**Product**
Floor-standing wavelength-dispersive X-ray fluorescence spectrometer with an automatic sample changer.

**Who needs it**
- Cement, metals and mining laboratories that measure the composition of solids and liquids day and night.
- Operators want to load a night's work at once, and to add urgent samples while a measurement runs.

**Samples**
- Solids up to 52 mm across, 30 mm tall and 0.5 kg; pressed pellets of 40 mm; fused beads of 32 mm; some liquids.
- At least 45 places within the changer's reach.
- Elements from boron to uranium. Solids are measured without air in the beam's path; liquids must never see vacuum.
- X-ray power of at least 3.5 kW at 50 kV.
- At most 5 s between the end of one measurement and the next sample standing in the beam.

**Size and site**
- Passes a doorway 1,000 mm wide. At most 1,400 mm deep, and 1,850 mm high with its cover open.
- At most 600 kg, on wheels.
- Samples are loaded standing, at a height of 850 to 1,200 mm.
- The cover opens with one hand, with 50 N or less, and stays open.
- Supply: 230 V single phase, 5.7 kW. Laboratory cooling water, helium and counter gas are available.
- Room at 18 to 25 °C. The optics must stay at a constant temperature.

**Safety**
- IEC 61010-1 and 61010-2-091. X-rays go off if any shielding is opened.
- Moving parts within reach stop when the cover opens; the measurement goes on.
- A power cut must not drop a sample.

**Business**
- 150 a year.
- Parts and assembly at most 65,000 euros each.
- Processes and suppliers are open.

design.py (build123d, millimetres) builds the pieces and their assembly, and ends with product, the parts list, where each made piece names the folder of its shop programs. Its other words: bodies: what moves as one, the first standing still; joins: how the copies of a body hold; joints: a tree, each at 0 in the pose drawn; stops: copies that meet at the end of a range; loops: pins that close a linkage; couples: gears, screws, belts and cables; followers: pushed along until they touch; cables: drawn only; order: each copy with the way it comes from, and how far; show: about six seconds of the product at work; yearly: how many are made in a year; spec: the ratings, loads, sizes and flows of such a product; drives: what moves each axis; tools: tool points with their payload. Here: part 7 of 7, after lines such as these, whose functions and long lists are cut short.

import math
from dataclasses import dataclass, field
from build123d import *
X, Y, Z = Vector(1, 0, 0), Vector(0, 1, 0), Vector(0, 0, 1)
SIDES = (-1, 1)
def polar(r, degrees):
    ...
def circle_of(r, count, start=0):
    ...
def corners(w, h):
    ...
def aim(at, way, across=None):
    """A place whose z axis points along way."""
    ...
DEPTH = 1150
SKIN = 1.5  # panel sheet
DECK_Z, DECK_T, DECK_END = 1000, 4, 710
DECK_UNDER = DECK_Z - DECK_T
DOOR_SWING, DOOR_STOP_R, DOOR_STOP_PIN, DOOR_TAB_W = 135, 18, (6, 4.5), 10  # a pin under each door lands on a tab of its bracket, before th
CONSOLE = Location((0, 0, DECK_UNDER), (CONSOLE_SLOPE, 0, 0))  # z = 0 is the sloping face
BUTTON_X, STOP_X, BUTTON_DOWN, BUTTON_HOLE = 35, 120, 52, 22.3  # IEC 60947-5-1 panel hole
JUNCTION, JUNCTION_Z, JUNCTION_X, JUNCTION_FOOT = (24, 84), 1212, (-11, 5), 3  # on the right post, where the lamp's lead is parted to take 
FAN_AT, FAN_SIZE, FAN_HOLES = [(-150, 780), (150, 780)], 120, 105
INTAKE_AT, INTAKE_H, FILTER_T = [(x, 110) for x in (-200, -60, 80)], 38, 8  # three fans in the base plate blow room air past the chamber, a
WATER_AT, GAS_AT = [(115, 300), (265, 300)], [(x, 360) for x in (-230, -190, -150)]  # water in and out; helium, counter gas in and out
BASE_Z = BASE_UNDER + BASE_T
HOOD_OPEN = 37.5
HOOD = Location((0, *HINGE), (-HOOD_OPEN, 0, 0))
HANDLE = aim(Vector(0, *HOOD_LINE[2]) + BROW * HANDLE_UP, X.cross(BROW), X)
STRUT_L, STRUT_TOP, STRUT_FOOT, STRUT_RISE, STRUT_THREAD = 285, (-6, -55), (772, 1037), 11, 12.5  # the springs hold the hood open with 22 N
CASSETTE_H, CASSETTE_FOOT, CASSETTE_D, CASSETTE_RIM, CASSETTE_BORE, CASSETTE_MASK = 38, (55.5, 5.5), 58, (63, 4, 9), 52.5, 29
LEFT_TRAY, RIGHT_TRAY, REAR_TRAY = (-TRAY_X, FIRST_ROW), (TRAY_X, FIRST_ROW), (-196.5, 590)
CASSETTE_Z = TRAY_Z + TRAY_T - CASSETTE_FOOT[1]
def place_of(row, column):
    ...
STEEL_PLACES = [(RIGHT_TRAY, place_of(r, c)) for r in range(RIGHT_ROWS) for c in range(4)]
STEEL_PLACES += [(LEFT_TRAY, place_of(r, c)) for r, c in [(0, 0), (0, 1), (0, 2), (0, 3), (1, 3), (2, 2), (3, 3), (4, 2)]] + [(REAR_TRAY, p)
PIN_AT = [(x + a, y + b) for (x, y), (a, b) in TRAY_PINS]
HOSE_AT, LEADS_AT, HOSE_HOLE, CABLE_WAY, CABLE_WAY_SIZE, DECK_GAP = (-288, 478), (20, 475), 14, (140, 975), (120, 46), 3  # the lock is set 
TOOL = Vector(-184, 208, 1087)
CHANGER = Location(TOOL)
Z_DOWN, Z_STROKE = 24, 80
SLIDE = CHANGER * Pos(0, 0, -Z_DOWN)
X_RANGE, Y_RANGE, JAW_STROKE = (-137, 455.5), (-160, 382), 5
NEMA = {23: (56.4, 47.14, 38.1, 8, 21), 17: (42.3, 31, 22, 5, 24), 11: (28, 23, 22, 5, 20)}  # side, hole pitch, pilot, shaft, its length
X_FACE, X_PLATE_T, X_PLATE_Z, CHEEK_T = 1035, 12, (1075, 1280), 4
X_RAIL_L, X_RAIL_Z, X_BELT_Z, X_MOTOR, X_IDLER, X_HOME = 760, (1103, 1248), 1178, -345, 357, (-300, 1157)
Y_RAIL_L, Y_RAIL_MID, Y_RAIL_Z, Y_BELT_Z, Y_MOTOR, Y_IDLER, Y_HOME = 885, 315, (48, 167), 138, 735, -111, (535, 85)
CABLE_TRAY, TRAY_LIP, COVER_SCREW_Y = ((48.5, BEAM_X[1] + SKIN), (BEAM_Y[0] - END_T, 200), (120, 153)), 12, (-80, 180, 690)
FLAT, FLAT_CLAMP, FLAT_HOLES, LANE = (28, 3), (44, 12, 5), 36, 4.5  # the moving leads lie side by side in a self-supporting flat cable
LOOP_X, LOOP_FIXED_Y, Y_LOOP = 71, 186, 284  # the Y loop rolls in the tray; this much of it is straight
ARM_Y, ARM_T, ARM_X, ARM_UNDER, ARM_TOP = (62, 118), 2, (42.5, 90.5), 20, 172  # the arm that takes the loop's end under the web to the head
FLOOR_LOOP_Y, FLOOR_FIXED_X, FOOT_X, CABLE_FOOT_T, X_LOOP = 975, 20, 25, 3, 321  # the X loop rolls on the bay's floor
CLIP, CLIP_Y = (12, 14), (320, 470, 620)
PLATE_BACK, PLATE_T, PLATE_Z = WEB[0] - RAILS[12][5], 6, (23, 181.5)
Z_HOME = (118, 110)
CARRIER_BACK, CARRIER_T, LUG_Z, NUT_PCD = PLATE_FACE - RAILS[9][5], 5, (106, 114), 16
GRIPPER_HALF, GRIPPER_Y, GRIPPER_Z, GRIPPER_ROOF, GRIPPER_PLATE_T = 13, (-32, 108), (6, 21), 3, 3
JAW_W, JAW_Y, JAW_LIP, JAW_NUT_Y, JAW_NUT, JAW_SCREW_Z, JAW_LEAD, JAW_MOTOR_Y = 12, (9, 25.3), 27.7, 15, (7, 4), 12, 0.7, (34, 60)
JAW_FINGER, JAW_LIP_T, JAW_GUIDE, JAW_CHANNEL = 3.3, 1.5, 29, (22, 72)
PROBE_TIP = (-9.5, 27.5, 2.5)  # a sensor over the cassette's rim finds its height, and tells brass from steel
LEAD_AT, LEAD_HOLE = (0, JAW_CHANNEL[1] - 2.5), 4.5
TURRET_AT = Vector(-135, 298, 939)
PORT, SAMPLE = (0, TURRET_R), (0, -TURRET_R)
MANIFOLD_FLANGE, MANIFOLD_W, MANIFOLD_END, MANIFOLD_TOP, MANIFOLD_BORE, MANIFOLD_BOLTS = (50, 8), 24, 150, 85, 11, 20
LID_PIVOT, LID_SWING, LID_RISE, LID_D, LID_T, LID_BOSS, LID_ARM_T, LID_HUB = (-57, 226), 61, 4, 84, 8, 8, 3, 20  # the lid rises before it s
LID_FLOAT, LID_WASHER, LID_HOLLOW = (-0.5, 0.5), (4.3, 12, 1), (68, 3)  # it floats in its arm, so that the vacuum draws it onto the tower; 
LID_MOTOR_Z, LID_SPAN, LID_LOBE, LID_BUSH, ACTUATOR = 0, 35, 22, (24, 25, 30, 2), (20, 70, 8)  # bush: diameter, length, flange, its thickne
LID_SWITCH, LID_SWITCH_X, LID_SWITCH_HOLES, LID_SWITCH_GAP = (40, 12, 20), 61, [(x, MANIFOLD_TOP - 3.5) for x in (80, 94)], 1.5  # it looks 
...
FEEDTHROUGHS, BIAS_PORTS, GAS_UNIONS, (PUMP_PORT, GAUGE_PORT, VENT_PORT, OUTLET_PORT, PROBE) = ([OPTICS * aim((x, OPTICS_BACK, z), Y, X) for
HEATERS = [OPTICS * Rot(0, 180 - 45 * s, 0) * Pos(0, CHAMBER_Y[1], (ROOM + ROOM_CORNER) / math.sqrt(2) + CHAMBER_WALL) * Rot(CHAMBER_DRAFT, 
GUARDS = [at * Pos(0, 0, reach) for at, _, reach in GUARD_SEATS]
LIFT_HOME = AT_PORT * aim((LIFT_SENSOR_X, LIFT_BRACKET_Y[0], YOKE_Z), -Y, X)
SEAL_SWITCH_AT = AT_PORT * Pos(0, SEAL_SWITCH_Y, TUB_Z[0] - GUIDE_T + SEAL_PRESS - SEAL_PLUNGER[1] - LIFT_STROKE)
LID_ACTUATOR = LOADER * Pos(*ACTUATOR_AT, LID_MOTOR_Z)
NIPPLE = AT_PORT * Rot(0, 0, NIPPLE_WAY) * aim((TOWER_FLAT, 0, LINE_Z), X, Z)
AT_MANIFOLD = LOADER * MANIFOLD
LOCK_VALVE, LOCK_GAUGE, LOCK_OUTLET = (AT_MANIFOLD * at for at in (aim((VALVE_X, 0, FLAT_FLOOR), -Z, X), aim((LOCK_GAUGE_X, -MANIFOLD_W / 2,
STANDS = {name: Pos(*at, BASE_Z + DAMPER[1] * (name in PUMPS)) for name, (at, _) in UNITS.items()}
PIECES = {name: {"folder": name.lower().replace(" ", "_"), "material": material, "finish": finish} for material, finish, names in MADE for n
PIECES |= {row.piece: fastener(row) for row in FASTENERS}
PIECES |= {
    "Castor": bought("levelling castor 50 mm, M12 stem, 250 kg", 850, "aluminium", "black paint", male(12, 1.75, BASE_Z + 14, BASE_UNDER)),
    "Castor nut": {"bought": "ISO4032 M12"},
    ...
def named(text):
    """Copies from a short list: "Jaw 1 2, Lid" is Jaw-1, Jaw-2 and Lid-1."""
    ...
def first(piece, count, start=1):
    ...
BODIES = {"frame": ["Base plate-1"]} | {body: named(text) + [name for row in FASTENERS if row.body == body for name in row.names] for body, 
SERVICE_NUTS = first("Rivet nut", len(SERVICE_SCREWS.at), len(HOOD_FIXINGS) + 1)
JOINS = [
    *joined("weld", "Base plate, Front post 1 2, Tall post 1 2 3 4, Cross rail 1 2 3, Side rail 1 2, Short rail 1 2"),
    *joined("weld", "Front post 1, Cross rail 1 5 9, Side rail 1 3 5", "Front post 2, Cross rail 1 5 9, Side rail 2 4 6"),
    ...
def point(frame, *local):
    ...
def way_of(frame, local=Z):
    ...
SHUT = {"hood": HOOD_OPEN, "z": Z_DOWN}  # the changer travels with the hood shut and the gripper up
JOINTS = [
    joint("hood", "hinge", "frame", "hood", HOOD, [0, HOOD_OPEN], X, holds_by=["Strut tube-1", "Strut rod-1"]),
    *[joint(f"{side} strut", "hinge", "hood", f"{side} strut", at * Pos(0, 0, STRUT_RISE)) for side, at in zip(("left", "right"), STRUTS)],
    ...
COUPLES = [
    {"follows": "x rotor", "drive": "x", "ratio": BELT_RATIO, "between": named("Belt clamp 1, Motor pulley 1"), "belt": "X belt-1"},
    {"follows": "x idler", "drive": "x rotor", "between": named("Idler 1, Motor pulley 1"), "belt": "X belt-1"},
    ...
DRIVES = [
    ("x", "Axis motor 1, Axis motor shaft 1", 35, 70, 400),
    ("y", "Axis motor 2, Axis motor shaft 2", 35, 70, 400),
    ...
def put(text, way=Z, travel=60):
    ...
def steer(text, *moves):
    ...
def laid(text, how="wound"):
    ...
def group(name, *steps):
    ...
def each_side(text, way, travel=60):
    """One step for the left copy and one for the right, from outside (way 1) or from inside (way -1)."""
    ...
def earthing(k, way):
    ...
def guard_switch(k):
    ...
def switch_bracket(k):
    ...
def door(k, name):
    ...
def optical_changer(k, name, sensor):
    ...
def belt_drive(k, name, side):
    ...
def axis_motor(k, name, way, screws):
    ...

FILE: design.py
HOOD_UP, HOOD_BACK = way_of(HOOD), way_of(HOOD, Y)
FACE_UP, ALONG_LINE, BESIDE_LINE = way_of(CONSOLE), way_of(LOCK_OUTLET), way_of(LOCK_GAUGE)
FRAME_STEPS = [
    put("Base plate"), put(first("Skirt lug", len(SKIRT_LUGS)), -Z, 25), put("Earth stud 1"), put("Castor 1 2 3 4", -Z, 25), put("Castor nut 1 2 3 4", Z, 20), put("Front post 1 2, Tall post 1 2 3 4"), put("Cross rail 1 2 4 5 6 9", -Y), put("Cross rail 3 7", Y), put("Side rail 1 3 5, Short rail 1", -X), put("Side rail 2 4 6, Short rail 2", X),
    put("Chamber rail 1 2, Cross rail 8"), put("Left top rail, Right top rail"), put("Strut lug 1 2", -Y), each_side("Hinge plate 1 2", -1, 20), each_side("Earth stud 4 5", -1, 20),
    earthing(1, Z), earthing(4, X), earthing(5, -X), put("Damper 1 2 3 4 5 6 7 8"), put("Intake fan 1 2 3"), put("Fan filter 1 2 3", -Z, 25), INTAKE_SCREWS,
    [step for k in (1, 2, 3) for step in (group(f"stud {k}", put(f"Levelling stud {k}"), put(f"Levelling nut {k}", -Z, 25)), put(f"@stud {k}"))], put("Levelling nut 4 5 6", -Z, 40), put("Levelling nut 7 8 9"), put("Levelling washer 1 2 3"),
    steer("Generator, Flow switch", Z * 45, X * -600), steer("Vacuum pump 2, Water tank", Z * 45, X * 300), put("Vacuum pump 1, Water pump, Resin cartridge, Heat exchanger", Z, 1300), UNIT_SCREWS.step(Z * 279, X * -1000), PUMP_SCREWS.step(Z * 261, X * -1000),
]
OPTICS_STEPS = group(
    "optics", put("Optics plate"), put("Plate dowel 1 2", -Y, 20), put("Earth stud 3", Y), earthing(3, Y),
    group("housing", put("Goniometer housing"), put("Outer seal", Y), put("Detector bearing outer 1, Detector bearing inner 1", Y), put("Detector bearing outer 2, Detector bearing inner 2", Y), put("Bearing cap", Y), CAP_SCREWS, put("Housing seal", -Y, 12)),
    put("@housing", Y), HOUSING_SCREWS,
    group("hollow shaft", put("Detector shaft"), put("Inner seal", Y, 90), put("Crystal bearing outer 1, Crystal bearing inner 1", Y, 80), put("Bearing spacer, Inner spacer", Y, 80), put("Crystal bearing outer 2, Crystal bearing inner 2", Y), put("Snap ring", Y, 10), put("Detector arm", -Y), ARM_SCREWS, put("Counter dowel 1 2 3 4", -Y, 15)),
    put("@hollow shaft", -Y, 100), put("Nut ring", Y), put("Detector lock nut", Y),
    group("crystal changer", put("Crystal shaft"), put("Crystal carrier", -Y), CARRIER_SCREWS, put("Lead sleeve 2", Y), put("Scale head", -Y), SCALE_SCREWS, put("Crystal motor, Crystal motor shaft", Y), CRYSTAL_MOTOR_SCREWS,
          group("drum", put("Crystal drum"), put("Drum scale", Y)), put("@drum", -Y), CRYSTAL_SET, put("Plunger, Plunger ball", Y), [put(name, way_of(at, -X), 10) for name, at in zip(CRYSTAL_KINDS, ON_DRUM)]),
    put("@crystal changer", -Y, 150), put("Crystal lock nut", Y), put("Flow counter, Scintillation counter", -Y), COUNTER_SCREWS,
    group("collimators", put("Collimator drum"), put(", ".join(BLADE_GAPS), -OUT, 75), COLLIMATOR_SCREWS, *[put(f"Collimator bearing outer {k}, Collimator bearing inner {k}", OUT, 30) for k in (2, 1)], put("Collimator lock nut", OUT, 20)),
    group("collimator changer", put("Collimator bracket"), put("Bracket dowel 1 2", Y), put("@collimators", -OUT, 35), put("Collimator motor, Collimator motor shaft", OUT, 25), GEARED_SCREWS, WHEEL_SETS["collimator"], put("Index sensor 3", OUT, 25)),
    put("@collimator changer", -Y, 100), BLOCK_SCREWS,
    optical_changer(2, "aperture", put("Index sensor 2", OUT, 16)), put("Aperture wheel", way_of(SMALL_MOTORS[1]), 15), WHEEL_SETS["aperture"], optical_changer(1, "filter", put("Home sensor 4", DOWN, 30)),
    belt_drive(0, "detector", -1), belt_drive(1, "crystal", 1),
    put("Feedthrough 1 2, Bias feedthrough 1 2, Gas feedthrough 1 2, Pump valve, Vacuum gauge, Temperature probe, Hose nipple 2, Outlet valve 2", Y, 25), put("Chamber seal", -Y, 100),
)
LOADER_STEPS = group(
    "loader", put("Tub"), put("Index pin 2 3"), put("Turret bearing outer, Turret bearing inner"), put("Turret shaft"), put("Turret seal", -Z), put("Lead jacket", -Z, 80), TURRET_POSTS,
    group("transfer drive", put("Motor mount 1"), put("Gear motor 1, Gear motor shaft 1", -Z), GEAR_MOTOR_SCREWS[0]), put("@transfer drive", -Z), TURRET_MOUNT_SCREWS, TURRET_SET,
    group("guide", put("Lift guide"), laid("Rod seal", "opened"), put("Guide seal")), put("@guide", -Z), GUIDE_SCREWS, put("Lift rod", Z, 120), laid("Lift seal", "opened"), LIFT_POSTS,
    group("seal switch", put("Seal switch, Seal switch plunger"), put("Sensor nut 3", Z, 30)), group("lift yoke", put("Lift yoke"), put("@seal switch", Z, 15), put("Sensor nut 4", -Z, 15)), put("@lift yoke", -Z), put("Lift nut", -Z), LIFT_NUT_SCREWS,
    group("lift drive", put("Lift mount"), put("Lift motor, Lift screw", -Z, 90), LIFT_MOTOR_SCREWS), put("@lift drive", -Z, 90), LIFT_MOUNT_SCREWS, put("Window seal", -Z),
    group("lift sensor", put("Lift bracket"), group("lift home", put("Home sensor 3"), put("Sensor nut 2", Y, 20)), put("@lift home", Y, 25), put("Sensor nut 1", -Y, 22)), put("@lift sensor", Y), LIFT_BRACKET_SCREWS,
)
TURRET_STEPS = [
    group("turret", put("Turret"), put("Index pin 1"), put("Seat bearing outer 1 2, Seat bearing inner 1 2"), put("Seat ring 1 2"), put("Pot 1 2"), laid("Pot seal 1 2", "opened")), put("@turret"), TURRET_SCREWS, put("Cassette 1"), put("Pellet ring 1"), put("Sample"), SPINNER_POSTS,
    group("spinner", put("Spinner plate"), put("Spinner motor, Spinner shaft", -Z), SPINNER_MOTOR_SCREWS, put("Spinner wheel"), SPINNER_SET, laid("Spinner tyre", "opened")), put("@spinner"), SPINNER_PLATE_SCREWS, put("Tub seal"),
    group("lid drive", put("Lid yoke"), put("Gear motor 2, Gear motor shaft 2", -Z), GEAR_MOTOR_SCREWS[1], put("Lid actuator, Lid actuator rod", -Z), put("Lid hub"), LID_SET),
    group("manifold", put("Lock manifold"), put("Manifold seal", -ALONG_LINE, 10), put("Lock valve", -Z, 10), put("Outlet valve 1", ALONG_LINE, 12)),
    group("lock", put("Top plate"), put("Lid bush"), LID_POST, put("@lid drive", -Z, 90), ACTUATOR_SCREW, put("Tower seal"), put("Tower"), TOWER_SCREWS, laid("Lid seal", "opened"), put("Lid stop pin"), put("@manifold", ALONG_LINE, 20), MANIFOLD_SCREWS), put("@lock", Z, 160), TOP_SCREWS,
]

CHAMBER_STEPS = [
    OPTICS_STEPS, LOADER_STEPS,
    group("spectrometer", put("Chamber"), [put(f"Heater {k + 1}", way_of(at), 10) for k, at in enumerate(HEATERS)], put("Chamber jacket", -Y, 160), put("@optics", Y, 200), RIM_SCREWS, put("Sole plate", -Z), SOLE_SCREWS,
          group("filters", put("Filter wheel"), put(", ".join(FOILS), -DOWN, 10)), steer("@filters", DOWN * -18, Z * 70), WHEEL_SETS["filter"], put("Chamber dowel 1 2"), put("@loader", Z, 200), TUB_SCREWS, TURRET_STEPS),
    put("@spectrometer", Z, 600), [steer(f"Levelling {piece}", Z * 22, way) for piece, way in (("washer 4 5", Y * -300), ("washer 6", X * -600), ("nut 10 11", Y * -300), ("nut 12", X * -600))],
    group("tube", put("X-ray tube"), put("Tube seal", -DOWN, XRAY_NOSE + 8), laid("Tube band", "opened")), put("@tube", DOWN, XRAY_NOSE + 3), XRAY_SCREWS.step(DOWN * 290, X * -300),
    switch_bracket(2), steer("@guard 2", DOWN * 10, Y * -300), SWITCH_SCREWS[1].step(DOWN * 30, Y * -300),
    group("hatch", put("Hatch cover"), put("Hatch seal", Y), put("Hatch mat", -Y)), put("@hatch", -Y, 200), HATCH_SCREWS, switch_bracket(1), put("@guard 1", -Y), SWITCH_SCREWS[0],
]
CABINET_STEPS = [
    group("rack", put("Rack plate"), laid("Rack trim", "opened"), CARD_POSTS, put("Axis card 1 2 3 4", Y), CARD_SCREWS, put(", ".join(RACK_UNITS), Y), RACK_UNIT_SCREWS), steer("@rack", Y * 20, Z * 900), RACK_SCREWS,
    each_side("Left side panel, Right side panel", 1, 130), SIDE_SCREWS, put("Pilaster 1 2", -Y),
    group("console", put("Console"), put("Stop collar, Start button", FACE_UP), put("Stop button", FACE_UP), put("Panel nut 1 2", -FACE_UP, 40), put("Console block 1 2", -FACE_UP)),
    put("Band", -Y), put("Console bracket 1 2", -Y), CONSOLE_BRACKET_SCREWS, put("@console", -Y), CONSOLE_SCREWS,
    group("mullion", put("Mullion"), put("Door catch 1 2", -Y), CATCH_SCREWS, guard_switch(3), guard_switch(4)), put("@mullion", -Y), MULLION_TOP_SCREW.step(X * -200, Y * -200), MULLION_FOOT_SCREWS,
    [step for k in (1, 2) for step in (group(f"top pivot {k}", put(f"Door bracket {k}"), put(f"Door pin {k}", -Z)), put(f"@top pivot {k}", -Z))], DOOR_TOP_SCREWS.step(Z * -12, Y * -200),
    door(1, "Left door"), door(2, "Right door"), put("Blue strip", -Y),
    [step for k in (3, 4) for step in (group(f"foot pivot {k}", put(f"Door bracket {k}"), put(f"Door pin {k}")), put(f"@foot pivot {k}", -Z, 12))], DOOR_FOOT_SCREWS,
    [steer(skirt, Z * -4.5, out * 80) for skirt, out in (("End skirt 1", -Y), ("Rear skirt", Y), ("Side skirt 1", -X), ("Side skirt 2", X))], SIDE_SKIRT_SCREWS, END_SKIRT_SCREWS,
    steer("Bay floor", Z * 20, Y * 10, Z * 400), BAY_SCREWS, laid("Floor trim", "opened"), put("Cable clamp 1"), FLAT_SCREWS[0],
    group("deck", put("Deck"), put(first("Tray pin", len(PIN_AT))), put("Hose grommet 1 2"), put("Hood switch 1 2", -Z, 10)), steer("@deck", Z * 55, Y * -850), DECK_SCREWS, SIDE_TOP_SCREWS.step(Z * 20, Y * -800), put("Hose nipple 1", -X, 10), put("Lock gauge, Lid switch", BESIDE_LINE, 10), LID_SWITCH_SCREWS,
    group("lid", put("Lid arm"), put("Lid", -Z), put("Lid washer"), LID_SCREW), put("@lid"), LID_ARM_SCREWS, BOX_POSTS, put("Lock box"), BOX_SCREWS,
]
CHANGER_STEPS = [
    group("head plate", put("Head plate"), put("Z rail", -X), Z_RAIL_SCREWS, put("Belt clamp 2", X), Y_CLAMP_SCREWS, put("Index sensor 1", X), put("Y carriage 1 2 3", X), Y_BLOCK_SCREWS, put("Cable arm", X), ARM_CABLE_SCREWS, put("Cable clamp 4"), FLAT_SCREWS[3]),
    group("gripper", put("Gripper body"), put("Lead sleeve 1"), group("jaws", put("Gripper motor, Gripper screw"), put("Jaw nut 2", -Y), put("Jaw nut 1", -Y), put("Jaw 1 2", -Z)), put("@jaws", -Z), put("Gripper plate", -Z), GRIPPER_PLATE_SCREWS, put("Cassette sensor")),
    group("slide", put("Z carrier"), put("Z carriage", X), Z_BLOCK_SCREWS, put("Z nut"), Z_NUT_SCREWS, put("@gripper", -Z), GRIPPER_SCREWS),
    group("z drive", put("Z mount"), put("Z motor, Z screw", Z, 130), Z_MOTOR_SCREWS),
    group("head", put("@head plate"), put("@slide", -Z, 130), put("@z drive", Z, 130), Z_MOUNT_SCREWS, put("Head cover", -X), HEAD_COVER_SCREWS),
    group("beam", put("Beam"), put("Y rail 1 2", -X), Y_RAIL_SCREWS, put("Home sensor 2", X), put("Buffer 2", -X), put("Cable clip 1 2 3", -Z, 20), put("@head", -Y, 300), put("Idler stud 2, Idler 2", -X, 20), Y_IDLER_SCREW, group("end plate", put("End plate"), put("Front buffer", Y), put("Buffer nut", -Y)), put("@end plate", -Y), END_SCREWS),
    group("carriage", put("Carriage plate"), put("X carriage 1 2 3 4", Y), X_BLOCK_SCREWS, put("Clamp spacer", Y), put("Belt clamp 1", Y), X_CLAMP_SCREWS, put("Cable foot", -Z), CABLE_FOOT_SCREWS, put("Cable clamp 2", -Z), FLAT_SCREWS[1],
          put("@beam", -Y), BEAM_SCREWS, axis_motor(2, "y", X, Y_MOTOR_SCREWS), laid("Y belt"), put("Beam cover"), BEAM_COVER_SCREWS, group("tray", put("Cable tray"), put("Cable clamp 3"), FLAT_SCREWS[2]), put("@tray", X), CABLE_TRAY_SCREWS),
    group("changer", put("X plate"), put("X tube 1 2", Y), X_TUBE_SCREWS, put("X rail 1 2", -Y), X_RAIL_SCREWS, put("@carriage", -X, 320), axis_motor(1, "x", Y, X_MOTOR_SCREWS), put("Idler stud 1, Idler 1", -Y), X_IDLER_SCREW, laid("X belt"), put("Home sensor 1", Y), each_side("X cheek 1 2", 1), X_END_SCREWS),
    put("@changer", Z, 330), X_POST_SCREWS[1], put("Frame shim 1 2 3 4 5 6", -Y, 40), X_POST_SCREWS[0], steer("Buffer 1", X * 15, Z * 300), steer("Bumper 1", X * -15, Z * 300),
]
HOOD_STEPS = [
    put("Head rail"), HEAD_RAIL_SCREWS[1], put("Frame shim 7"), HEAD_RAIL_SCREWS[0], put("Lamp junction", -Y, 30), JUNCTION_SCREW,
    each_side("Hinge bush 1 2", 1), each_side("Stop pin 1 2", 1),
    group("hood", put("Hood bar"), each_side("Hood leg 1 2", 1), put("Hood lug 1 2", HOOD_BACK), put("Tube plug 1 2", -HOOD_UP), put("Rivet nut 1 2", -X), put("Rivet nut 3 4", X), put("Rivet nut 5 6 7", HOOD_UP),
          group("shell", put("Hood shell"), laid("Hood grommet 5 6 7", "opened")), put("@shell", HOOD_UP), put("Grommet sleeve 5 6 7", HOOD_UP), SHELL_SCREWS, put("Handle", way_of(HOOD * HANDLE)), put("Handle washer 1 2", way_of(HOOD * HANDLE, -Z), 10), HANDLE_SCREWS),
    put("@hood", -HOOD_BACK, 100), [steer(f"Hinge shim {k}", Z * -200, X * -40 * s, Y * -700) for k, s in zip((1, 2), SIDES)], each_side("Hinge screw 1 2", -1, 18),
    [put(f"Ball stud {k} {k + 2}, Strut tube {k}, Strut rod {k}", X * s) for k, s in zip((1, 2), SIDES)], [steer(f"Ball stud nut {k} {k + 2}", X * -25 * s, Y * -900) for k, s in zip((1, 2), SIDES)],
    [step for k, s in zip((1, 2), SIDES) for step in (
        group(f"cheek {k}", put(f"Hood cheek {k}"), laid(first("Hood grommet", 2, 2 * k - 1), "opened"), put(f"Latch block {k}", X * -s), put(f"Magnet {k}, Hood tag {k}", -HOOD_UP)),
        put(f"@cheek {k}", X * s, 90), put(first("Grommet sleeve", 2, 2 * k - 1), X * s))], CHEEK_SCREWS,
    group("roof", put("Front cover"), put("Warning lamp"), put("Panel nut 3", -Z)), put("@roof", Z, 350), put("Rear cover", Z, 300), ROOF_SCREWS,
]
CLOSING_STEPS = [
    group("rear", put("Rear panel"), put("Earth stud 2", -Y), earthing(2, -Y), put(SERVICE_NUTS, Y), put("Main switch", -Y), put("Main switch knob, Cable gland, LAN socket, Key switch, Water connector 1 2, Gas connector 1 2 3", Y), MAIN_SWITCH_SCREWS, put("Gland nut, Panel nut 4 5 6 7, Gas connector nut 1 2 3", -Y)),
    put("@rear", Y), REAR_SCREWS, group("fans", put("Service cover"), put("Fan 1 2", -Y), FAN_SCREWS), put("@fans", Y), SERVICE_SCREWS,
    each_side("Vent panel 1 2", 1), each_side("Upper panel 1 2", 1), VENT_SCREWS,
    steer("Rear tray", Z * 12, X * 350, Y * -700), steer("Left tray, Right tray", Z * 8, Y * -500), put(f"{first('Cassette', len(STEEL_PLACES), 3)}, Liquid cassette 1 2", Z, 7), put("Bead ring", Z, 40),
    group("carried", put("Cassette 2"), put("Pellet ring 2")), {**steer("@carried", Z * -8, Y * 60), "aside": {f"{piece}-{k}": [0, -s * JAW_STROKE, 0] for piece in ("Jaw", "Jaw nut") for k, s in zip((1, 2), SIDES)}},
]
ORDER = group("all", *FRAME_STEPS, *CHAMBER_STEPS, *CABINET_STEPS, *CHANGER_STEPS, *HOOD_STEPS, *CLOSING_STEPS)["steps"]


def cable(d, *points, finish="black rubber"):
    """A cable through these points; a body's name among them says what carries those that follow."""
    body, way = "frame", []
    for p in points:
        if isinstance(p, str):
            body = p
        else:
            way.append((body, Vector(*p)))
    along = [(b[1] - p[1]).normalized() + (p[1] - a[1]).normalized() if a is not p is not b else b[1] - a[1] for a, p, b in zip(way[:1] + way, way, way[1:] + way[-1:])]
    return {"d": d, "finish": finish, "through": [[body, [round(v, 1) for v in p], [round(v, 3) for v in t.normalized()]] for (body, p), t in zip(way, along)]}


def terminal(name, across=0, row=1):
    """The way out from a terminal of a unit on the rack."""
    (x, y), (_, h, deep) = RACK_UNITS[name]
    return [point(RACK, x + across, y + row * (h / 2 - 6), z) for z in (deep - 10, deep + 25)]


def plug(card, name):
    """The way out from a plug of an axis card."""
    return [point(RACK * Pos(CARD_AT[card - 1]), *CARD_PLUGS[name], CARD_POST + z) for z in (10, 50)]


def through_rack(k):
    """Place k of the bundle in the rack plate's window, from the rear to the front."""
    x, y = RACK_WINDOW[0] + 16 * (k % 4 - 1.5), RACK_WINDOW[1] + 18 * (k // 4 - 1.5)
    return [point(RACK, x, y + rise, z) for rise, z in ((90, 90), (0, 30), (0, -50))]


def behind_tubes(x):
    """The way up from the rack, behind the X plate and its tubes."""
    return [(x, 1078, 960), (x, 1082, 1042), (x, 1107, 1067), (x, 1126, 1100)]


def floor_loop(lane):
    """Up through the bay's floor, and round the loop between its clamp there and the one under the carriage."""
    y, low, high, moving = FLOOR_LOOP_Y + LANE * (lane - 2.5), FLAT_CLAMPS[0].position.Z + FLAT[1] / 2, FLAT_CLAMPS[1].position.Z - FLAT[1] / 2, TOOL.X + FOOT_X
    bend, r = (FLOOR_FIXED_X + moving - X_LOOP) / 2, (high - low) / 2
    turn = [(bend + a, y, low + r + b) for a, b in (polar(r, angle) for angle in range(270, 89, -30))]
    return [(150, y, 950), (130, y, 998), (90, y, 1008), *[(FLOOR_FIXED_X + x, y, low) for x in (25, 10, -10, -30)], (bend + 6, y, low), *turn[:4], "beam", *turn[4:], *[(moving + x, y, high) for x in (-30, -10, 10, 20)]]


def to_head(lane):
    """From the rack through the X loop and the beam's clips, round the loop in the tray, and down the arm into the head."""
    x, low, high, moving = LOOP_X + LANE * (lane - 1.5), CABLE_TRAY[2][0] + SKIN + FLAT[1] / 2, ARM_TOP + FLAT[1] / 2, ARM_Y[0] + FLAT_CLAMP[1] / 2
    bend, r, (across, up), down = (LOOP_FIXED_Y + moving - Y_LOOP) / 2, (high - low) / 2, corners(3.2, 3.2)[lane], ARM_Y[1] + 5 + 3.5 * lane
    turn = [point(CHANGER, x, bend + a, low + r + b) for a, b in (polar(r, angle) for angle in range(270, 89, -30))]
    clipped = [point(at, across, y, up - CLIP[1] / 2) for at in CLIPS[::-1] for y in (20, 0, -20)]
    return [
        *floor_loop(lane), point(CHANGER, 78 + across, 745, 20), point(CHANGER, 88 + across, 690, 110 + up), *clipped, point(CHANGER, x + 8, 255, 140),
        *[point(CHANGER, x, LOOP_FIXED_Y + y, low) for y in (30, 12, -12, -30)], point(CHANGER, x, bend + 6, low), *turn[:4], "head", *turn[4:], *[point(CHANGER, x, moving + y, high) for y in (-24, -10, 10, 30)],
        *[point(CHANGER, *p) for p in ((x - 2, ARM_Y[1], high), (x - 14, down + 6, high - 12), (45, down, 142), (44, down, 120), (44, down, 45), (44, down, 28), (32, 142 + 3 * lane, 12))],
    ]


def socket(frame, *local, out=-Z, reach=25):
    """The last two points of a cable that runs into a socket."""
    return [point(frame, *(Vector(*local) + out * step)) for step in (reach, 0)]


def stepper_socket(frame, size, length, reach=20):
    return socket(frame, 0, 3 - NEMA[size][0] / 2, 4.5 - length, out=-Y, reach=reach)


def through_deck(side):
    """The way up through the grommet for the lock's leads."""
    return [(LEADS_AT[0], LEADS_AT[1] + 1.8 * side, z) for z in (950, DECK_UNDER - 4, DECK_Z + 4)]


def earth(k):
    """The way into the ring terminal on earth stud k."""
    return socket(EARTHS[k - 1], 21.8, 0, 3.8, out=X)


def sensor_socket(frame, length=22, reach=14):
    return socket(frame, 0, 0, -length, reach=reach)


GEAR_SOCKETS = [socket(at, 0, 0, -108) for at in GEAR_MOTORS]
MOTOR_PINS, SIGNAL_PINS = (socket(at, 0, 0, -18)[::-1] for at in FEEDTHROUGHS)
TUBE_WATER = [socket(OPTICS * XRAY, 0, 62, z, out=Y) for z in (215, 245)]
SWITCH_IN, SWITCH_OUT = (socket(MAIN_SWITCH, 0, y, -47.6 - SKIN, reach=45) for y in (14, -14))
TO_VACUUM = [  # the leads of each feedthrough by their places in the rack's window: 18 cores for motors, 16 for sensors and preamplifiers
    {11: plug(3, "stepper 1"), 18: plug(3, "stepper 2"), 19: plug(4, "motor 2"), 14: plug(4, "stepper 1"), -2: plug(4, "stepper 2")},
    {-1: plug(3, "inputs 1"), -3: plug(4, "inputs 2"), 2: terminal("Controller", 0, -1)},
]
JUNCTION_SOCKETS = [socket(JUNCTION_AT, JUNCTION_X[1] + 4 * s, -JUNCTION[0] / 2, JUNCTION[1] / 2, out=Z, reach=18) for s in SIDES]
GUARD_WAYS = {  # from the rack's window to the switches of hatch, tube and both doors
    -3.5: [(40, 600, 400), (150, 160, 368), (205, 52, 400), (210, 56, 470)],
    -2.5: [(-200, 600, 700), (-340, 300, 820), (-340, 110, 830), (-270, 45, 810)],
    -1.5: [(-20, 600, 400), (-60, 160, 368), (-72, 45, 390), (-72, 36, 480), (-72, 36, 610)],
    1.5: [(10, 600, 400), (60, 160, 368), (72, 45, 390), (72, 36, 480), (72, 36, 610)],
}
TO_SLIDE = [(-190, 354, 1099), (-207, 345, 1112), (-208, 330, 1135), (-208, 308, 1170), (-207, 285, 1195), (-195, 268, 1170)]
HOSE, GREY, GREEN = "#3c6fb0 plastic", "grey rubber", "#7fae2e plastic"
TO_COUNTERS = [  # preamplifier and bias of each counter, and the flow counter's gas in and out
    *[(3, SIGNAL_PINS, lag, 0, GREY) for lag in (0, COUNTER_LAG)],
    *[(3, socket(at, 0, 0, -18)[::-1], lag, 1, GREY) for at, lag in zip(BIAS_PORTS, (0, COUNTER_LAG))],
    *[(3, socket(at, 0, 0, -18)[::-1], 0, lane, HOSE) for at, lane in zip(GAS_UNIONS, (2, 3))],
]
COUNTER_LOOP = [(250, 165, 850), (250, 135, 844), (250, 122, 822), (250, 135, 800), (250, 165, 794), (240, 203, 780), (229, 215, 722)]  # their slack, which the arm draws out toward its last angle; it lies where no counter passes
CABLES = [
    # mains and earth
    cable(14, (-340, 1500, 7), (-340, 1330, 60), (-340, 1290, 480), *socket(GLAND, 0, 0, 30, out=Z, reach=30), point(GLAND, 0, 0, -50), (-340, 1030, 600), *SWITCH_IN),
    cable(10, *SWITCH_OUT[::-1], (-295, 985, 670), *terminal("Breaker")[::-1]),

    cable(5, *socket(MAIN_SWITCH, 20, 14, -47.6 - SKIN, reach=30)[::-1], (-285, 1020, 610), (-245, 940, 572), *terminal("Earth bar", 9, -1)[::-1], finish=GREEN),
    cable(5, *terminal("Earth bar", 3, -1), (-260, 945, 530), (-345, 980, 420), (-352, 985, 150), *earth(1), finish=GREEN),
    cable(5, *terminal("Earth bar", -3, -1), (-210, 970, 545), (-262, 1110, 478), *earth(2), finish=GREEN),
    cable(5, *terminal("Earth bar"), (-140, 985, 690), *through_rack(-4), (60, 600, 555), (95, 305, 545), *earth(3), finish=GREEN),
    *[cable(4, *earth(k)[::-1], (s * 352, 52, 295), (s * 285, 62, 308), (s * 264, 18, 290), f"{side} door", *earth(k + 2), finish=GREEN) for k, s, side in zip((4, 5), SIDES, ("left", "right"))],
    cable(8, *terminal("Breaker", -8, -1), (-235, 985, 610), *terminal("Contactor")[::-1]),
    cable(7, *terminal("Breaker", 8, -1), (-305, 975, 610), *terminal("Branch breaker")[::-1]),
    cable(12, *terminal("Contactor", 0, -1), (-160, 950, 470), (-150, 860, 340), (-150, 770, 250), (-150, 690, 240)),
    cable(7, *terminal("Branch breaker", -12, -1), (-270, 1010, 640), (-180, 950, 700), *terminal("Power supply", 90, -1)[::-1]),
    cable(7, *terminal("Branch breaker", 12, -1), (-290, 970, 480), (-80, 970, 365), (-65, 970, 292)),
    cable(7, *terminal("Branch breaker", -4, -1), (-230, 950, 450), (60, 815, 400), (170, 560, 345), (255, 508, 350), (270, 505, 292)),
    cable(7, *terminal("Branch breaker", 4, -1), (-180, 1000, 440), (190, 930, 300), (200, 920, 200)),
    cable(6, *terminal("Branch breaker", 0, -1), (-200, 1030, 520), (250, 1020, 520), *terminal("Temperature controller", 12, -1)[::-1]),
    *[cable(4, *terminal("Temperature controller", 6 * s, -1), (300, 930, 470), (220, 815, 455), (110 + 130 * s, 560, 480), point(at, 0, 150, 30), *socket(at, 0, 8, HEATER[2] + 3, out=Y)) for s, at in zip(SIDES, HEATERS)],
    cable(18, *socket(STANDS["Generator"], *HV_SOCKET, 240, out=Z, reach=30)[::-1], (-298, 452, 450), (-330, 380, 500), (-378, 225, 485), *socket(OPTICS * XRAY, 0, 0, 300, out=Z, reach=30)),
    # 24 V and data
    cable(6, *terminal("Power supply", -90), (52, 915, 800), *terminal("Fuse block")[::-1]),
    cable(6, *terminal("Fuse block", 14, -1), (0, 975, 690), *terminal("Safety relay", 10)[::-1]),
    cable(5, *terminal("Fuse block", 5, -1), (100, 935, 760), *terminal("Controller", 90)[::-1]),
    cable(5, *terminal("Fuse block", -14, -1), (110, 930, 680), *terminal("Detector supply", 70)[::-1]),
    *[cable(3, *terminal("Fuse block", -5, -1), (x, 1060, 690), (x + 50, DEPTH - 30, z - 70), (x + 50, DEPTH - 13, z - 60)) for x, z in FAN_AT],
    *[cable(3, *terminal("Fuse block", -5, -1), (110, 940, 660), (115, 880, 470), (125, 800, 370), (140, 660, 150), (142, 400, 102), (143, 200, 108), *[(118, 182, 112), (85, 180, 112), (x + 70, 181, 113)] * (x < 0), *socket(Pos(x + 45, y + FAN_SIZE / 2, BASE_Z + INTAKE_H / 2), 0, 0, 0, out=Y, reach=7)) for x, y in INTAKE_AT],
    cable(6, *terminal("Safety relay", 0, -1), (-95, 1005, 566), *terminal("Hood relay", 0, -1)[::-1]),
    *[cable(6, *terminal(relay, -4), (-CARD_AT[k][0] / 2, 975, 840), *plug(k + 1, "24 V")[::-1]) for k, relay in enumerate(["Hood relay"] * 2 + ["Safety relay"] * 2)],
    *[cable(3, *terminal("Fuse block", 4 * k - 6), (-CARD_AT[k][0] / 2 + 20, 945, 850), *plug(k + 1, "24 V")[::-1]) for k in range(4)],
    cable(4, *terminal("Controller"), (240, 940, 870), *plug(1, "bus in")[::-1], finish=GREY),
    *[cable(4, *plug(k, "bus out"), (-(CARD_AT[k - 1][0] + CARD_AT[k][0]) / 2, 925, 950), *plug(k + 1, "bus in")[::-1], finish=GREY) for k in (1, 2, 3)],
    cable(5, *terminal("Controller", 60, -1), (0, 1000, 720), (-240, 960, 760), *terminal("Valve block", -20)[::-1], finish=GREY),
    cable(4, *terminal("Controller", -50, -1), (255, 925, 655), *terminal("Detector supply", -50)[::-1], finish=GREY),
    cable(6, *terminal("Controller", -90, -1), (330, 1000, 620), *socket(LAN, 0, 0, -22), finish=GREY),
    cable(6, *terminal("Controller", 90, -1), *through_rack(0), (-30, 760, 460), (-55, 740, 290), (-60, 690, 260), finish=GREY),
    cable(4, *terminal("Controller", -70, -1), (300, 965, 580), (265, 900, 460), (290, 800, 430), (315, 600, 385), (315, 400, 385), (285, 205, 380), *socket(STANDS["Water tank"], 0, -50, 215, out=Z), finish=GREY),
    # stop circuit, interlocks and lamp
    *[cable(3, *terminal("Hood relay", 7), (-CARD_AT[k][0] / 2 - 20, 985, 800), *plug(k + 1, "inputs 2")[::-1], finish=GREY) for k in (0, 1)],  # the signal to brake
    *[cable(5, *terminal("Safety relay", -5 * k), *through_rack(12 + k), (330, 560, 900), (300, 90, 928), (x + 30, 65, 926), *socket(at, 0, 0, -40, reach=12)) for k, (x, at) in enumerate(zip((BUTTON_X, STOP_X), BUTTONS))],
    *[cable(4, *terminal("Hood relay", 2 + 2 * s), *through_rack(k), (s * 300, 620, 840), (s * 372, 400, 880), (s * 372, 120, 905), (s * 360, 45, 912), *sensor_socket(at, GUARD[1], 12)) for s, k, at in zip(SIDES, (7.5, 3.5), HOOD_SWITCHES)],
    cable(5, *terminal("Interlock relay"), (-120, 1040, 870), *behind_tubes(0), (0, 1126, 1265), (10, 1085, 1300), (120, 1000, 1310), (330, 850, 1306), (378, 782, 1294), *JUNCTION_SOCKETS[0]),
    cable(5, *JUNCTION_SOCKETS[1][::-1], (385, 771, 1296), (330, 790, 1312), (50, 825, 1302), *socket(LAMP, 0, 0, -18, reach=14)),
    cable(4, *terminal("Safety relay", 14, -1), (-110, 1015, 640), *terminal("Interlock relay", -16, -1)[::-1]),
    cable(4, *terminal("Interlock relay", 16, -1), (-200, 1010, 630), *terminal("Contactor", -18, -1)[::-1]),
    cable(4, *terminal("Interlock relay", 12, -1), (-190, 1025, 600), (-120, 950, 455), (-105, 860, 345), (-105, 770, 255), (-105, 690, 240), finish=GREY),
    cable(4, *terminal("Interlock relay", -12), (50, 1030, 790), (320, 1040, 700), *socket(KEY, 0, 0, -40), finish=GREY),
    cable(4, *terminal("Interlock relay", 8, -1), (-150, 1035, 590), (-20, 930, 440), (18, 770, 330), *socket(STANDS["Flow switch"], -15, -14, 85, out=Z), finish=GREY),
    *[cable(3, *terminal("Interlock relay", 4 - 3 * n, -1), *through_rack(k), *way, *sensor_socket(at, GUARD[1], 12), finish=GREY) for n, ((k, way), at) in enumerate(zip(GUARD_WAYS.items(), GUARDS))],
    cable(3, *terminal("Interlock relay", -8, -1), *through_rack(16.5), (15, 570, 820), *through_deck(-1), point(AT_MANIFOLD, 125, -72, 76), point(AT_MANIFOLD, 100, -55, 74), *socket(AT_MANIFOLD, 95, -MANIFOLD_W / 2 - LID_SWITCH[1], 72, out=-Y, reach=12), finish=GREY),
    cable(3, *terminal("Interlock relay", -11, -1), *through_rack(17.5), (-75, 620, 800), (-80, 440, 830), (-82, 392, 812), (-95, 385, 780), "lift", (-122, 388, 776), *sensor_socket(SEAL_SWITCH_AT, SEAL_SWITCH[1], 20), finish=GREY),
    cable(3, *terminal("Interlock relay", -14, -1), *through_rack(15.5), (255, 520, 825), *socket(GAUGE_PORT, 0, 6, 70, out=Z), finish=GREY),
    cable(4, *terminal("Interlock relay", 10), (-60, 1000, 800), (150, 960, 710), *terminal("Detector supply", 30)[::-1], finish=GREY),
    # changer: the moving leads are flat, and d is their thickness. Each loop is clamped at both ends, and is long enough for its whole stroke
    cable(7, *plug(1, "stepper 1"), (100, 1060, 900), *behind_tubes(-262), (-264, 1122, 1150), *stepper_socket(X_MOTOR_AT, 23, 56)),
    cable(3.5, *plug(1, "inputs 1"), (100, 1060, 920), *behind_tubes(-295), (-298, 1118, 1140), *sensor_socket(aim((X_HOME[0], X_FACE + 0.5, X_HOME[1]), -Y), 30, 25)),
    cable(3, *plug(1, "stepper 2"), *floor_loop(5), (-108, 982, 1100), *stepper_socket(Y_MOTOR_AT, 23, 56, 40)),
    cable(3, *plug(1, "inputs 1"), *floor_loop(4), (-110, 965, 1095), (-105, 820, 1160), *sensor_socket(CHANGER * aim((PLATE_BACK + 1.5, *Y_HOME), -X), 30)),
    cable(3, *plug(2, "stepper 1"), *to_head(3), (-182, 362, 1101), (-192, 365, 1125), (-192.5, 366, 1170), (-192.5, 366, 1225), (-192.5, 367, 1248), (-192.5, 368, 1259), stepper_socket(Z_MOTOR_AT, 17, 34)[1], finish=GREY),
    cable(2.5, *plug(1, "motor 1"), *to_head(2), *TO_SLIDE, "slide", *socket(SLIDE, *LEAD_AT, GRIPPER_Z[1] - 2, out=Z), point(SLIDE, 0, JAW_CHANNEL[1] - 4, JAW_SCREW_Z + 1), point(SLIDE, 0, JAW_MOTOR_Y[1], JAW_SCREW_Z), finish=GREY),
    cable(2, *plug(2, "inputs 1"), *to_head(1), *[(x - 2.5, y, z) for x, y, z in TO_SLIDE], "slide", *[point(SLIDE, *p) for p in ((PROBE_TIP[0], 60, 46), (PROBE_TIP[0], 50, 35), (PROBE_TIP[0], 40, 33))], *sensor_socket(SLIDE * aim(PROBE_TIP, -Z, X), reach=5), finish=GREY),
    cable(2.5, *plug(2, "inputs 1"), *to_head(0), (-163.5, 334, 1101), (-164.5, 326, 1125), (-164.5, 318, 1148), (-158, 318, 1180), point(CHANGER, CARRIER_BACK + 23, *Z_HOME), finish=GREY),
    # loader and goniometer
    cable(6, *plug(1, "motor 2"), *through_rack(4), (-160, 600, 740), "lid yoke", *GEAR_SOCKETS[1]),
    cable(3, *plug(1, "inputs 2"), *through_rack(16), (-155, 600, 745), "lid yoke", *GEAR_SOCKETS[1], finish=GREY),
    *[cable(3, *plug(2, name), *through_rack(k), (-130 + k, 600, 790), "lid yoke", *socket(LID_ACTUATOR, 0, 0, 3 - ACTUATOR[1]), finish=finish) for name, k, finish in (("motor 2", 5.5, "black rubber"), ("inputs 2", 14.5, GREY))],
    cable(6, *plug(2, "motor 1"), *through_rack(6), (-100, 450, 660), *GEAR_SOCKETS[0]),
    cable(3, *plug(2, "inputs 2"), *through_rack(17), (-95, 450, 665), *GEAR_SOCKETS[0], finish=GREY),
    cable(6, *plug(2, "stepper 2"), *through_rack(5), (-70, 480, 690), (-110, 355, 735), *stepper_socket(LIFT_MOTOR_AT, 23, 56)),
    cable(3, *plug(2, "inputs 1"), *through_rack(18.5), (-60, 600, 760), *sensor_socket(LIFT_HOME, 30 + 1 + YOKE_W / 2 - LIFT_BRACKET_Y[0]), finish=GREY),
    cable(3, *terminal("Controller", 45, -1), *through_rack(12.5), (20, 570, 820), *through_deck(1), point(AT_MANIFOLD, 135, -75, 77), point(AT_MANIFOLD, 120, -66, 73), *socket(LOCK_GAUGE, 0, 0, 34, out=Z, reach=7), finish=GREY),
    cable(4, *terminal("Controller", 75, -1), *through_rack(11.5), (0, 640, 880), *socket(LOCK_VALVE, 20, 0, 35, out=X), finish=GREY),
    cable(3, *terminal("Temperature controller"), (200, 990, 700), *through_rack(4.5), (0, 500, 600), *socket(PROBE, 0, 0, 24, out=Z), finish=GREY),
    cable(6, *plug(3, "motor 1"), *through_rack(7), (200, 600, 710), *GEAR_SOCKETS[2]),
    cable(3, *plug(3, "inputs 2"), *through_rack(6.5), (195, 600, 715), *GEAR_SOCKETS[2], finish=GREY),
    cable(6, *plug(3, "motor 2"), *through_rack(8), (0, 620, 710), *GEAR_SOCKETS[3]),
    cable(3, *plug(3, "inputs 2"), *through_rack(8.5), (5, 620, 715), *GEAR_SOCKETS[3], finish=GREY),
    cable(4, *terminal("Controller", -30, -1), *through_rack(9), (130, 450, 830), *socket(GONIOMETER, 0, -READ_R - 7, GRATING_AT[0] + 5, out=-Y), finish=GREY),
    cable(4, *terminal("Controller", -15, -1), *through_rack(1), (110, 450, 620), *socket(GONIOMETER, 0, READ_R + 7, GRATING_AT[1] + 5, out=Y), finish=GREY),
    cable(4, *terminal("Controller", 30, -1), *through_rack(10), (260, 520, 820), *socket(GAUGE_PORT, 0, 0, 70, out=Z), finish=GREY),
    cable(4, *terminal("Controller", 15, -1), *through_rack(0.5), (140, 500, 600), *socket(PUMP_PORT, -28, 0, 55, out=-X), finish=GREY),
    *[cable(4, *start, *through_rack(k), (at.position.X + 2 * x, 520, 825 + 2 * y), *socket(at, x, y, 28, out=Z, reach=40)) for at, leads in zip(FEEDTHROUGHS, TO_VACUUM) for (k, start), (x, y) in zip(leads.items(), circle_of(6, len(leads)))],
    *[cable(5, *terminal("Detector supply", across), *through_rack(k), (at.position.X, 520, 835), *socket(at, 0, 0, 22, out=Z, reach=40)) for at, across, k in zip(BIAS_PORTS, (0, 20), (15, 13.5))],
    # in the vacuum
    cable(3, *MOTOR_PINS, (75, 205, 868), (30, 222, 862), (0, 230, 830), (-70, 230, 818), (-120, 215, 835), *stepper_socket(SMALL_CASES[0], 11, 32, 14), finish=GREY),
    cable(3, *MOTOR_PINS, (70, 205, 872), (-10, 228, 856), *stepper_socket(SMALL_CASES[1], 11, 32, 14), finish=GREY),
    cable(3, *MOTOR_PINS, (110, 160, 860), (112, 108, 790), *stepper_socket(SMALL_CASES[2], 11, GEARED_L, 14), finish=GREY),
    cable(2, *MOTOR_PINS, (55, 200, 878), (5, 188, 886), (-15, 165, 886), (-33, 138, 890), (-43, 132, 920), (-70, 128, 938), (-110, 106, 938), point(AT_SPINNER, 10, 0, 0), finish=GREY),
    cable(3, *MOTOR_PINS, (170, 205, 850), "crystal arm", (208, 216, 795), (212, 219, 740), (198, 220, 714), *stepper_socket(SMALL_CASES[3], 17, 34, 14), finish=GREY),
    cable(2, *SIGNAL_PINS, (80, 200, 872), (30, 226, 862), (0, 233, 827), (-70, 232, 815), (-118, 195, 834), *sensor_socket(FILTER_HOME, 30), finish=GREY),
    cable(2, *SIGNAL_PINS, (75, 202, 876), (-10, 224, 850), *sensor_socket(INDEX_SENSORS[0]), finish=GREY),
    cable(2, *SIGNAL_PINS, (125, 158, 858), (88, 112, 812), *sensor_socket(INDEX_SENSORS[1]), finish=GREY),
    cable(2, *SIGNAL_PINS, (110, 205, 838), (100, 212, 805), "crystal arm", (130, 218, 775), point(SCALE_HEAD_AT, 0, 0, 22), *socket(SCALE_HEAD_AT, 0, 0, 0, out=Z, reach=10), finish=GREY),
    *[cable(d, *start, *COUNTER_LOOP, "detector arm", *[point(OPTICS * DETECTOR_ARM, *polar(100 + 4 * lane, turn), 50) for turn in range(-65, -lag - 10, 22)], *socket(COUNTERS[bool(lag)], 142, 0, 48 - 4 * lane, out=-X, reach=18), finish=finish) for d, start, lag, lane, finish in TO_COUNTERS],
    # vacuum and gas hoses
    cable(26, *socket(STANDS["Chamber pump"], -30, 0, 210, out=Z, reach=40)[::-1], (-100, 900, 420), (60, 760, 460), (235, 560, 575), *socket(PUMP_PORT, 0, 0, 90, out=Z, reach=60), finish=GREY),
    cable(26, *socket(STANDS["Lock pump"], 0, 30, 210, out=Z, reach=30)[::-1], (180, 600, 455), (10, 570, 560), (-48, 530, 720), *socket(LOCK_VALVE, 0, 0, 75, out=Z, reach=60), finish=GREY),
    cable(6, *terminal("Valve block", 20), (-150, 985, 740), *through_rack(3), (-250, 600, 800), (*HOSE_AT, 930), (*HOSE_AT, DECK_UNDER - 4), (*HOSE_AT, DECK_Z + 3), (-270, 455, 1016), *socket(NIPPLE, 0, 0, 16, out=Z, reach=14), finish=HOSE),
    cable(6, *terminal("Valve block"), (-150, 995, 730), *through_rack(2.5), (280, 520, 700), *socket(VENT_PORT, 0, 0, 16, out=Z, reach=60), finish=HOSE),
    *[cable(6, *socket(at, 0, 0, -20, reach=40)[::-1], (x - 20, 1070, 430), (x - 30, 1040, 680), *terminal(unit, across, -1)[::-1], finish=HOSE) for at, (x, _), unit, across in zip(GAS_PORTS, GAS_AT, ("Helium regulator", "Valve block"), (0, -35))],
    cable(6, *terminal("Helium regulator"), (-330, 950, 790), *terminal("Valve block", 45)[::-1], finish=HOSE),
    cable(3, *terminal("Valve block", 38), (-150, 975, 750), *through_rack(9.5), (250, 520, 780), *socket(GAS_UNIONS[0], 0, 0, 18, out=Z, reach=40), finish=HOSE),
    cable(3, *socket(GAS_PORTS[2], 0, 0, -20, reach=40)[::-1], (-120, 1070, 440), (-20, 1010, 690), *through_rack(10.5), (270, 520, 770), *socket(GAS_UNIONS[1], 0, 0, 18, out=Z, reach=40), finish=HOSE),
    # water hoses
    *[cable(12, *socket(STANDS["Heat exchanger"], 75 * s, 20, 95, out=Z, reach=50)[::-1], point(at, 0, 16, -64), *socket(at, 0, 0, -22, reach=8), finish=HOSE) for s, at in zip(SIDES, WATER_PORTS)],
    cable(12, *socket(STANDS["Water tank"], -25, 70, 220, out=Z)[::-1], (205, 345, 372), (165, 450, 365), (150, 780, 340), *socket(STANDS["Water pump"], -72, -14, 112, out=Z, reach=50), finish=HOSE),
    cable(12, *socket(STANDS["Water pump"], -72, 14, 112, out=Z, reach=50)[::-1], (100, 985, 290), *socket(STANDS["Heat exchanger"], -75, -20, 95, out=Z, reach=50), finish=HOSE),
    cable(12, *socket(STANDS["Heat exchanger"], 75, -20, 95, out=Z, reach=50)[::-1], (150, 960, 400), (-200, 780, 362), (-350, 450, 362), (-345, 130, 356), (-340, 66, 378), (-335, 52, 450), (-318, 58, 590), *TUBE_WATER[0], finish=HOSE),
    cable(12, *TUBE_WATER[1][::-1], (-340, 58, 560), (-362, 54, 450), (-365, 66, 378), (-368, 130, 356), (-370, 450, 362), (-230, 740, 365), (-40, 765, 335), *socket(STANDS["Flow switch"], -18, 16, 68, out=Z, reach=70), finish=HOSE),
    cable(12, *socket(STANDS["Flow switch"], 18, -16, 68, out=Z, reach=70)[::-1], (80, 718, 335), (115, 630, 370), (130, 400, 375), (195, 265, 392), *socket(STANDS["Water tank"], -25, 20, 220, out=Z, reach=40), finish=HOSE),
    cable(12, *socket(STANDS["Flow switch"], 18, 16, 68, out=Z, reach=70)[::-1], (90, 800, 390), (220, 900, 460), *socket(STANDS["Resin cartridge"], -22, 0, 285, out=Z, reach=35), finish=HOSE),
    cable(12, *socket(STANDS["Resin cartridge"], 22, 0, 285, out=Z, reach=35)[::-1], (345, 820, 450), (350, 560, 385), (335, 400, 382), (305, 330, 382), *socket(STANDS["Water tank"], 25, 70, 220, out=Z, reach=30), finish=HOSE),
]

LOCK = {"x": TURRET_AT.X + PORT[0] - TOOL.X, "y": TURRET_AT.Y + PORT[1] - TOOL.Y}
FREE_PLACE = {axis: at + place - tool for axis, at, place, tool in zip("xy", LEFT_TRAY, place_of(4, 3), TOOL)}
SHOW = [  # the lid opens only while the lift seals the lock, it swings only while it is raised, and the turret turns only while the lift is down
    {"move": SHUT | {"spin": 120}, "seconds": 0.7},
    {"move": {"x": 400, "y": Y_RANGE[0], "lift": LIFT_STROKE, "theta": 20, "two theta": 40, "spin": 360, "filter": 360 / FILTERS, "aperture": APERTURE_PITCH}, "seconds": 1.1},
    {"move": {"lid lift": LID_RISE}, "seconds": 0.3},
    {"move": LOCK | {"lid": LID_SWING, "theta": -10, "two theta": -20, "spin": 720, "crystal": 360 / CRYSTALS, "collimator": 90}, "seconds": 1.1},
    {"move": {"z": TURRET_AT.Z + LIFT_TOP + LIFT_STROKE + LIFT_BOSS[1] + CASSETTE_H - SLIDE.position.Z + 0.1}, "seconds": 0.6},
    {"move": {"grip": JAW_STROKE}, "seconds": 0.3},
    {"move": {"grip": 0}, "seconds": 0.3},
    {"move": {"z": Z_DOWN}, "seconds": 0.6},
    {"move": FREE_PLACE | {"lid": 0, "theta": 0, "two theta": 0}, "seconds": 0.9},
    {"move": {"lid lift": 0}, "seconds": 0.3},
    {"move": {"z": CASSETTE_Z + CASSETTE_H - SLIDE.position.Z + 0.1, "lift": 0}, "seconds": 0.9},
    {"move": {"transfer": 180}, "seconds": 1.2},
]

product = {
    "name": "X-ray fluorescence spectrometer with X-Y sample changer",
    "yearly": 150,
    "pieces": PIECES,
    "bodies": BODIES,
    "joins": JOINS,
    "joints": JOINTS,
    "stops": [
        {"joint": "hood", "at": 0, "between": named("Hood lug 1, Stop pin 1")},
        {"joint": "hood", "at": HOOD_OPEN, "between": named("Latch block 1, Deck")},
        {"joint": "left door", "at": 0, "between": named("Left door, Door catch 1")},
        {"joint": "right door", "at": 0, "between": named("Right door, Door catch 2")},
        {"joint": "left door", "at": DOOR_SWING, "between": named("Door stop pin 1, Door bracket 3")},
        {"joint": "right door", "at": DOOR_SWING, "between": named("Door stop pin 2, Door bracket 4")},
        {"joint": "transfer", "at": 0, "between": named("Index pin 1 2")},
        {"joint": "transfer", "at": 180, "between": named("Index pin 1 3")},
        {"joint": "lid", "at": 0, "between": named("Lid, Lid stop pin")},
        {"joint": "lid float", "at": LID_FLOAT[0], "between": named("Lid washer, Lid arm")},
        {"joint": "lid float", "at": LID_FLOAT[1], "between": named("Lid, Lid arm")},
        {"joint": "cassette play", "at": 0, "between": named("Cassette 2, Jaw 1")},
    ],
    "loops": [{"between": [f"{side} piston", "frame"], "at": point(at, 0, 0, STRUT_RISE), "axis": [1, 0, 0]} for side, at in zip(("left", "right"), STRUT_ENDS)],
    "couples": COUPLES,
    "followers": [{"joint": "port pot", "between": named("Pot 1, Lift rod"), "toward": -1}, {"joint": "detent", "between": named("Plunger ball, Crystal drum"), "toward": 1}, {"joint": "seal plunger", "between": named("Seal switch plunger, Lift guide"), "toward": 1}],
    "drives": [{"joint": name, "by": named(by), "rated": rated, "peak": peak, "speed": speed} for name, by, rated, peak, speed in DRIVES],
    "tools": [{"on": "Gripper body-1", "at": point(SLIDE), "payload_kg": 1}],

    # Supplies
    #   230 V 32 A: gland -> main switch -> breaker 32 A -> contactor -> generator (17 A at its limit of 3.6 kW); breaker -> branch breaker 10 A -> power supply (2.2 A), two vacuum pumps (1.5 A each), water pump (0.6 A),
    #     temperature controller -> two heaters (0.9 A), which hold the chamber at 35 C by the probe in the optics plate
    #   Earth: gland -> main switch's terminal -> earth bar -> studs on frame, rear panel and optics, and the earth core of each mains cable; a strap from the welded frame to each door; the other panels by the bare seats of their screws
    #   60 kV: generator -> X-ray tube, one shielded cable
    #   Up to 2 kV: detector supply -> a bias feedthrough for each counter. The controller sets both voltages; the interlock relay enables the supply only with the stop button out,
    #     doors and hatch shut, and the chamber's gauge under 0.5 or over 900 mbar, so the bias is off through every pump-down, venting and helium fill
    #   24 V 18.8 A: power supply -> fuse block -> controller with valves and gauges (2.5 A), detector supply (0.4 A), five fans (1.5 A), safety relay, and the cards' logic and sensors (0.4 A), which stay on when the motors are cut
    #   24 V motor rail, fused at 10 A: safety relay -> cards 3 and 4, and -> hood relay -> cards 1 and 2
    # Drivers (each card: two microstepping outputs set by switches to 0.63, 1.27 or 2.73 A rms, two DC motor outputs set to 0.29 or 1.43 A, clamped and filtered inputs for NPN sensors and encoders, RS-485 in a chain from the controller, ended and biased on card 4)
    #   card 1: X and Y steppers at 2.73 A with their home sensors; gripper motor at 0.29 A; lid gear motor at 1.43 A with its encoder
    #   card 2: Z stepper at 1.27 A and lift stepper at 2.73 A with their home sensors; cassette sensor; transfer gear motor at 1.43 A with its encoder; lid actuator at 0.29 A with its potentiometer
    #   card 3: filter and aperture steppers at 0.63 A with their home and index sensors; two theta and theta servo motors at 1.43 A with their encoders
    #   card 4: collimator stepper at 0.63 A with its index sensor; crystal stepper at 1.27 A with the drum's scale; spinner motor at 0.29 A
    #   controller: both read heads, both counters' pulses, the gauges of chamber and lock, tank sensors, generator, detector supply, valve block, pump valve, lock valve
    # Stop circuit: the stop button (2 NC) -> safety relay, which drops the interlock relay and the motor rail; the blue button resets it.
    #   Both hood switches -> hood relay, which at once makes cards 1 and 2 brake, and 0.4 s later drops the motors of changer and loader while the hood is open; a measurement goes on
    # X-ray interlock: the interlock relay lights the warning lamp, and holds the contactor and the generator's own enable input only while all of these are closed:
    #   key switch, the lamp's contact, flow switch and water thermostat, the switches of both doors, hatch and tube, and the lid switch (lid shut and down) or the seal switch (lift sealing the lock)
    # Vacuum: chamber pump -> pump valve -> chamber and tub; lock pump -> 0.8 m of 20 mm hose -> lock valve -> manifold -> lock, which is pumped at 0.7 l/s. The valve block lets air or helium into each.
    #   The lock is vented only with the seal switch closed, and in full only if the chamber's gauge has stayed still at the first puff; the lift goes down only when both gauges agree
    # Helium: connector -> regulator (50 mbar, 0.7 kN on the top plate at the very most) -> valve block -> chamber or lock -> its outlet valve, which holds each 3 mbar over the room.
    #   The gauges' piezo cells end the fill; a liquid cassette is never pumped down, and its lock is flushed with 1 l of helium before the lift goes down
    # Air: plinth -> filters -> intake fans (about 360 m3/h) -> chamber -> generator and pumps -> side slots and rear fans. The front bay's 700 W warm it by 6 K,
    #   so the heaters hold the jacketed chamber (8 W/K) at 35 C in a room of 15 to 28 C
    # Counter gas: connector -> valve block -> gas feedthrough -> flow counter -> gas feedthrough -> outlet
    # Water: tank -> pump -> heat exchanger -> X-ray tube -> flow switch -> tank, and a side stream of 0.3 l/min through the resin cartridge; the laboratory's water passes the exchanger's other side
    "cables": CABLES,
    "order": ORDER,
    "show": SHOW,
    "spec": {"grams": 520000, "volts": 230, "watts": 5500, "hot": {"Heater-1": 60, "Heater-2": 60}},
}
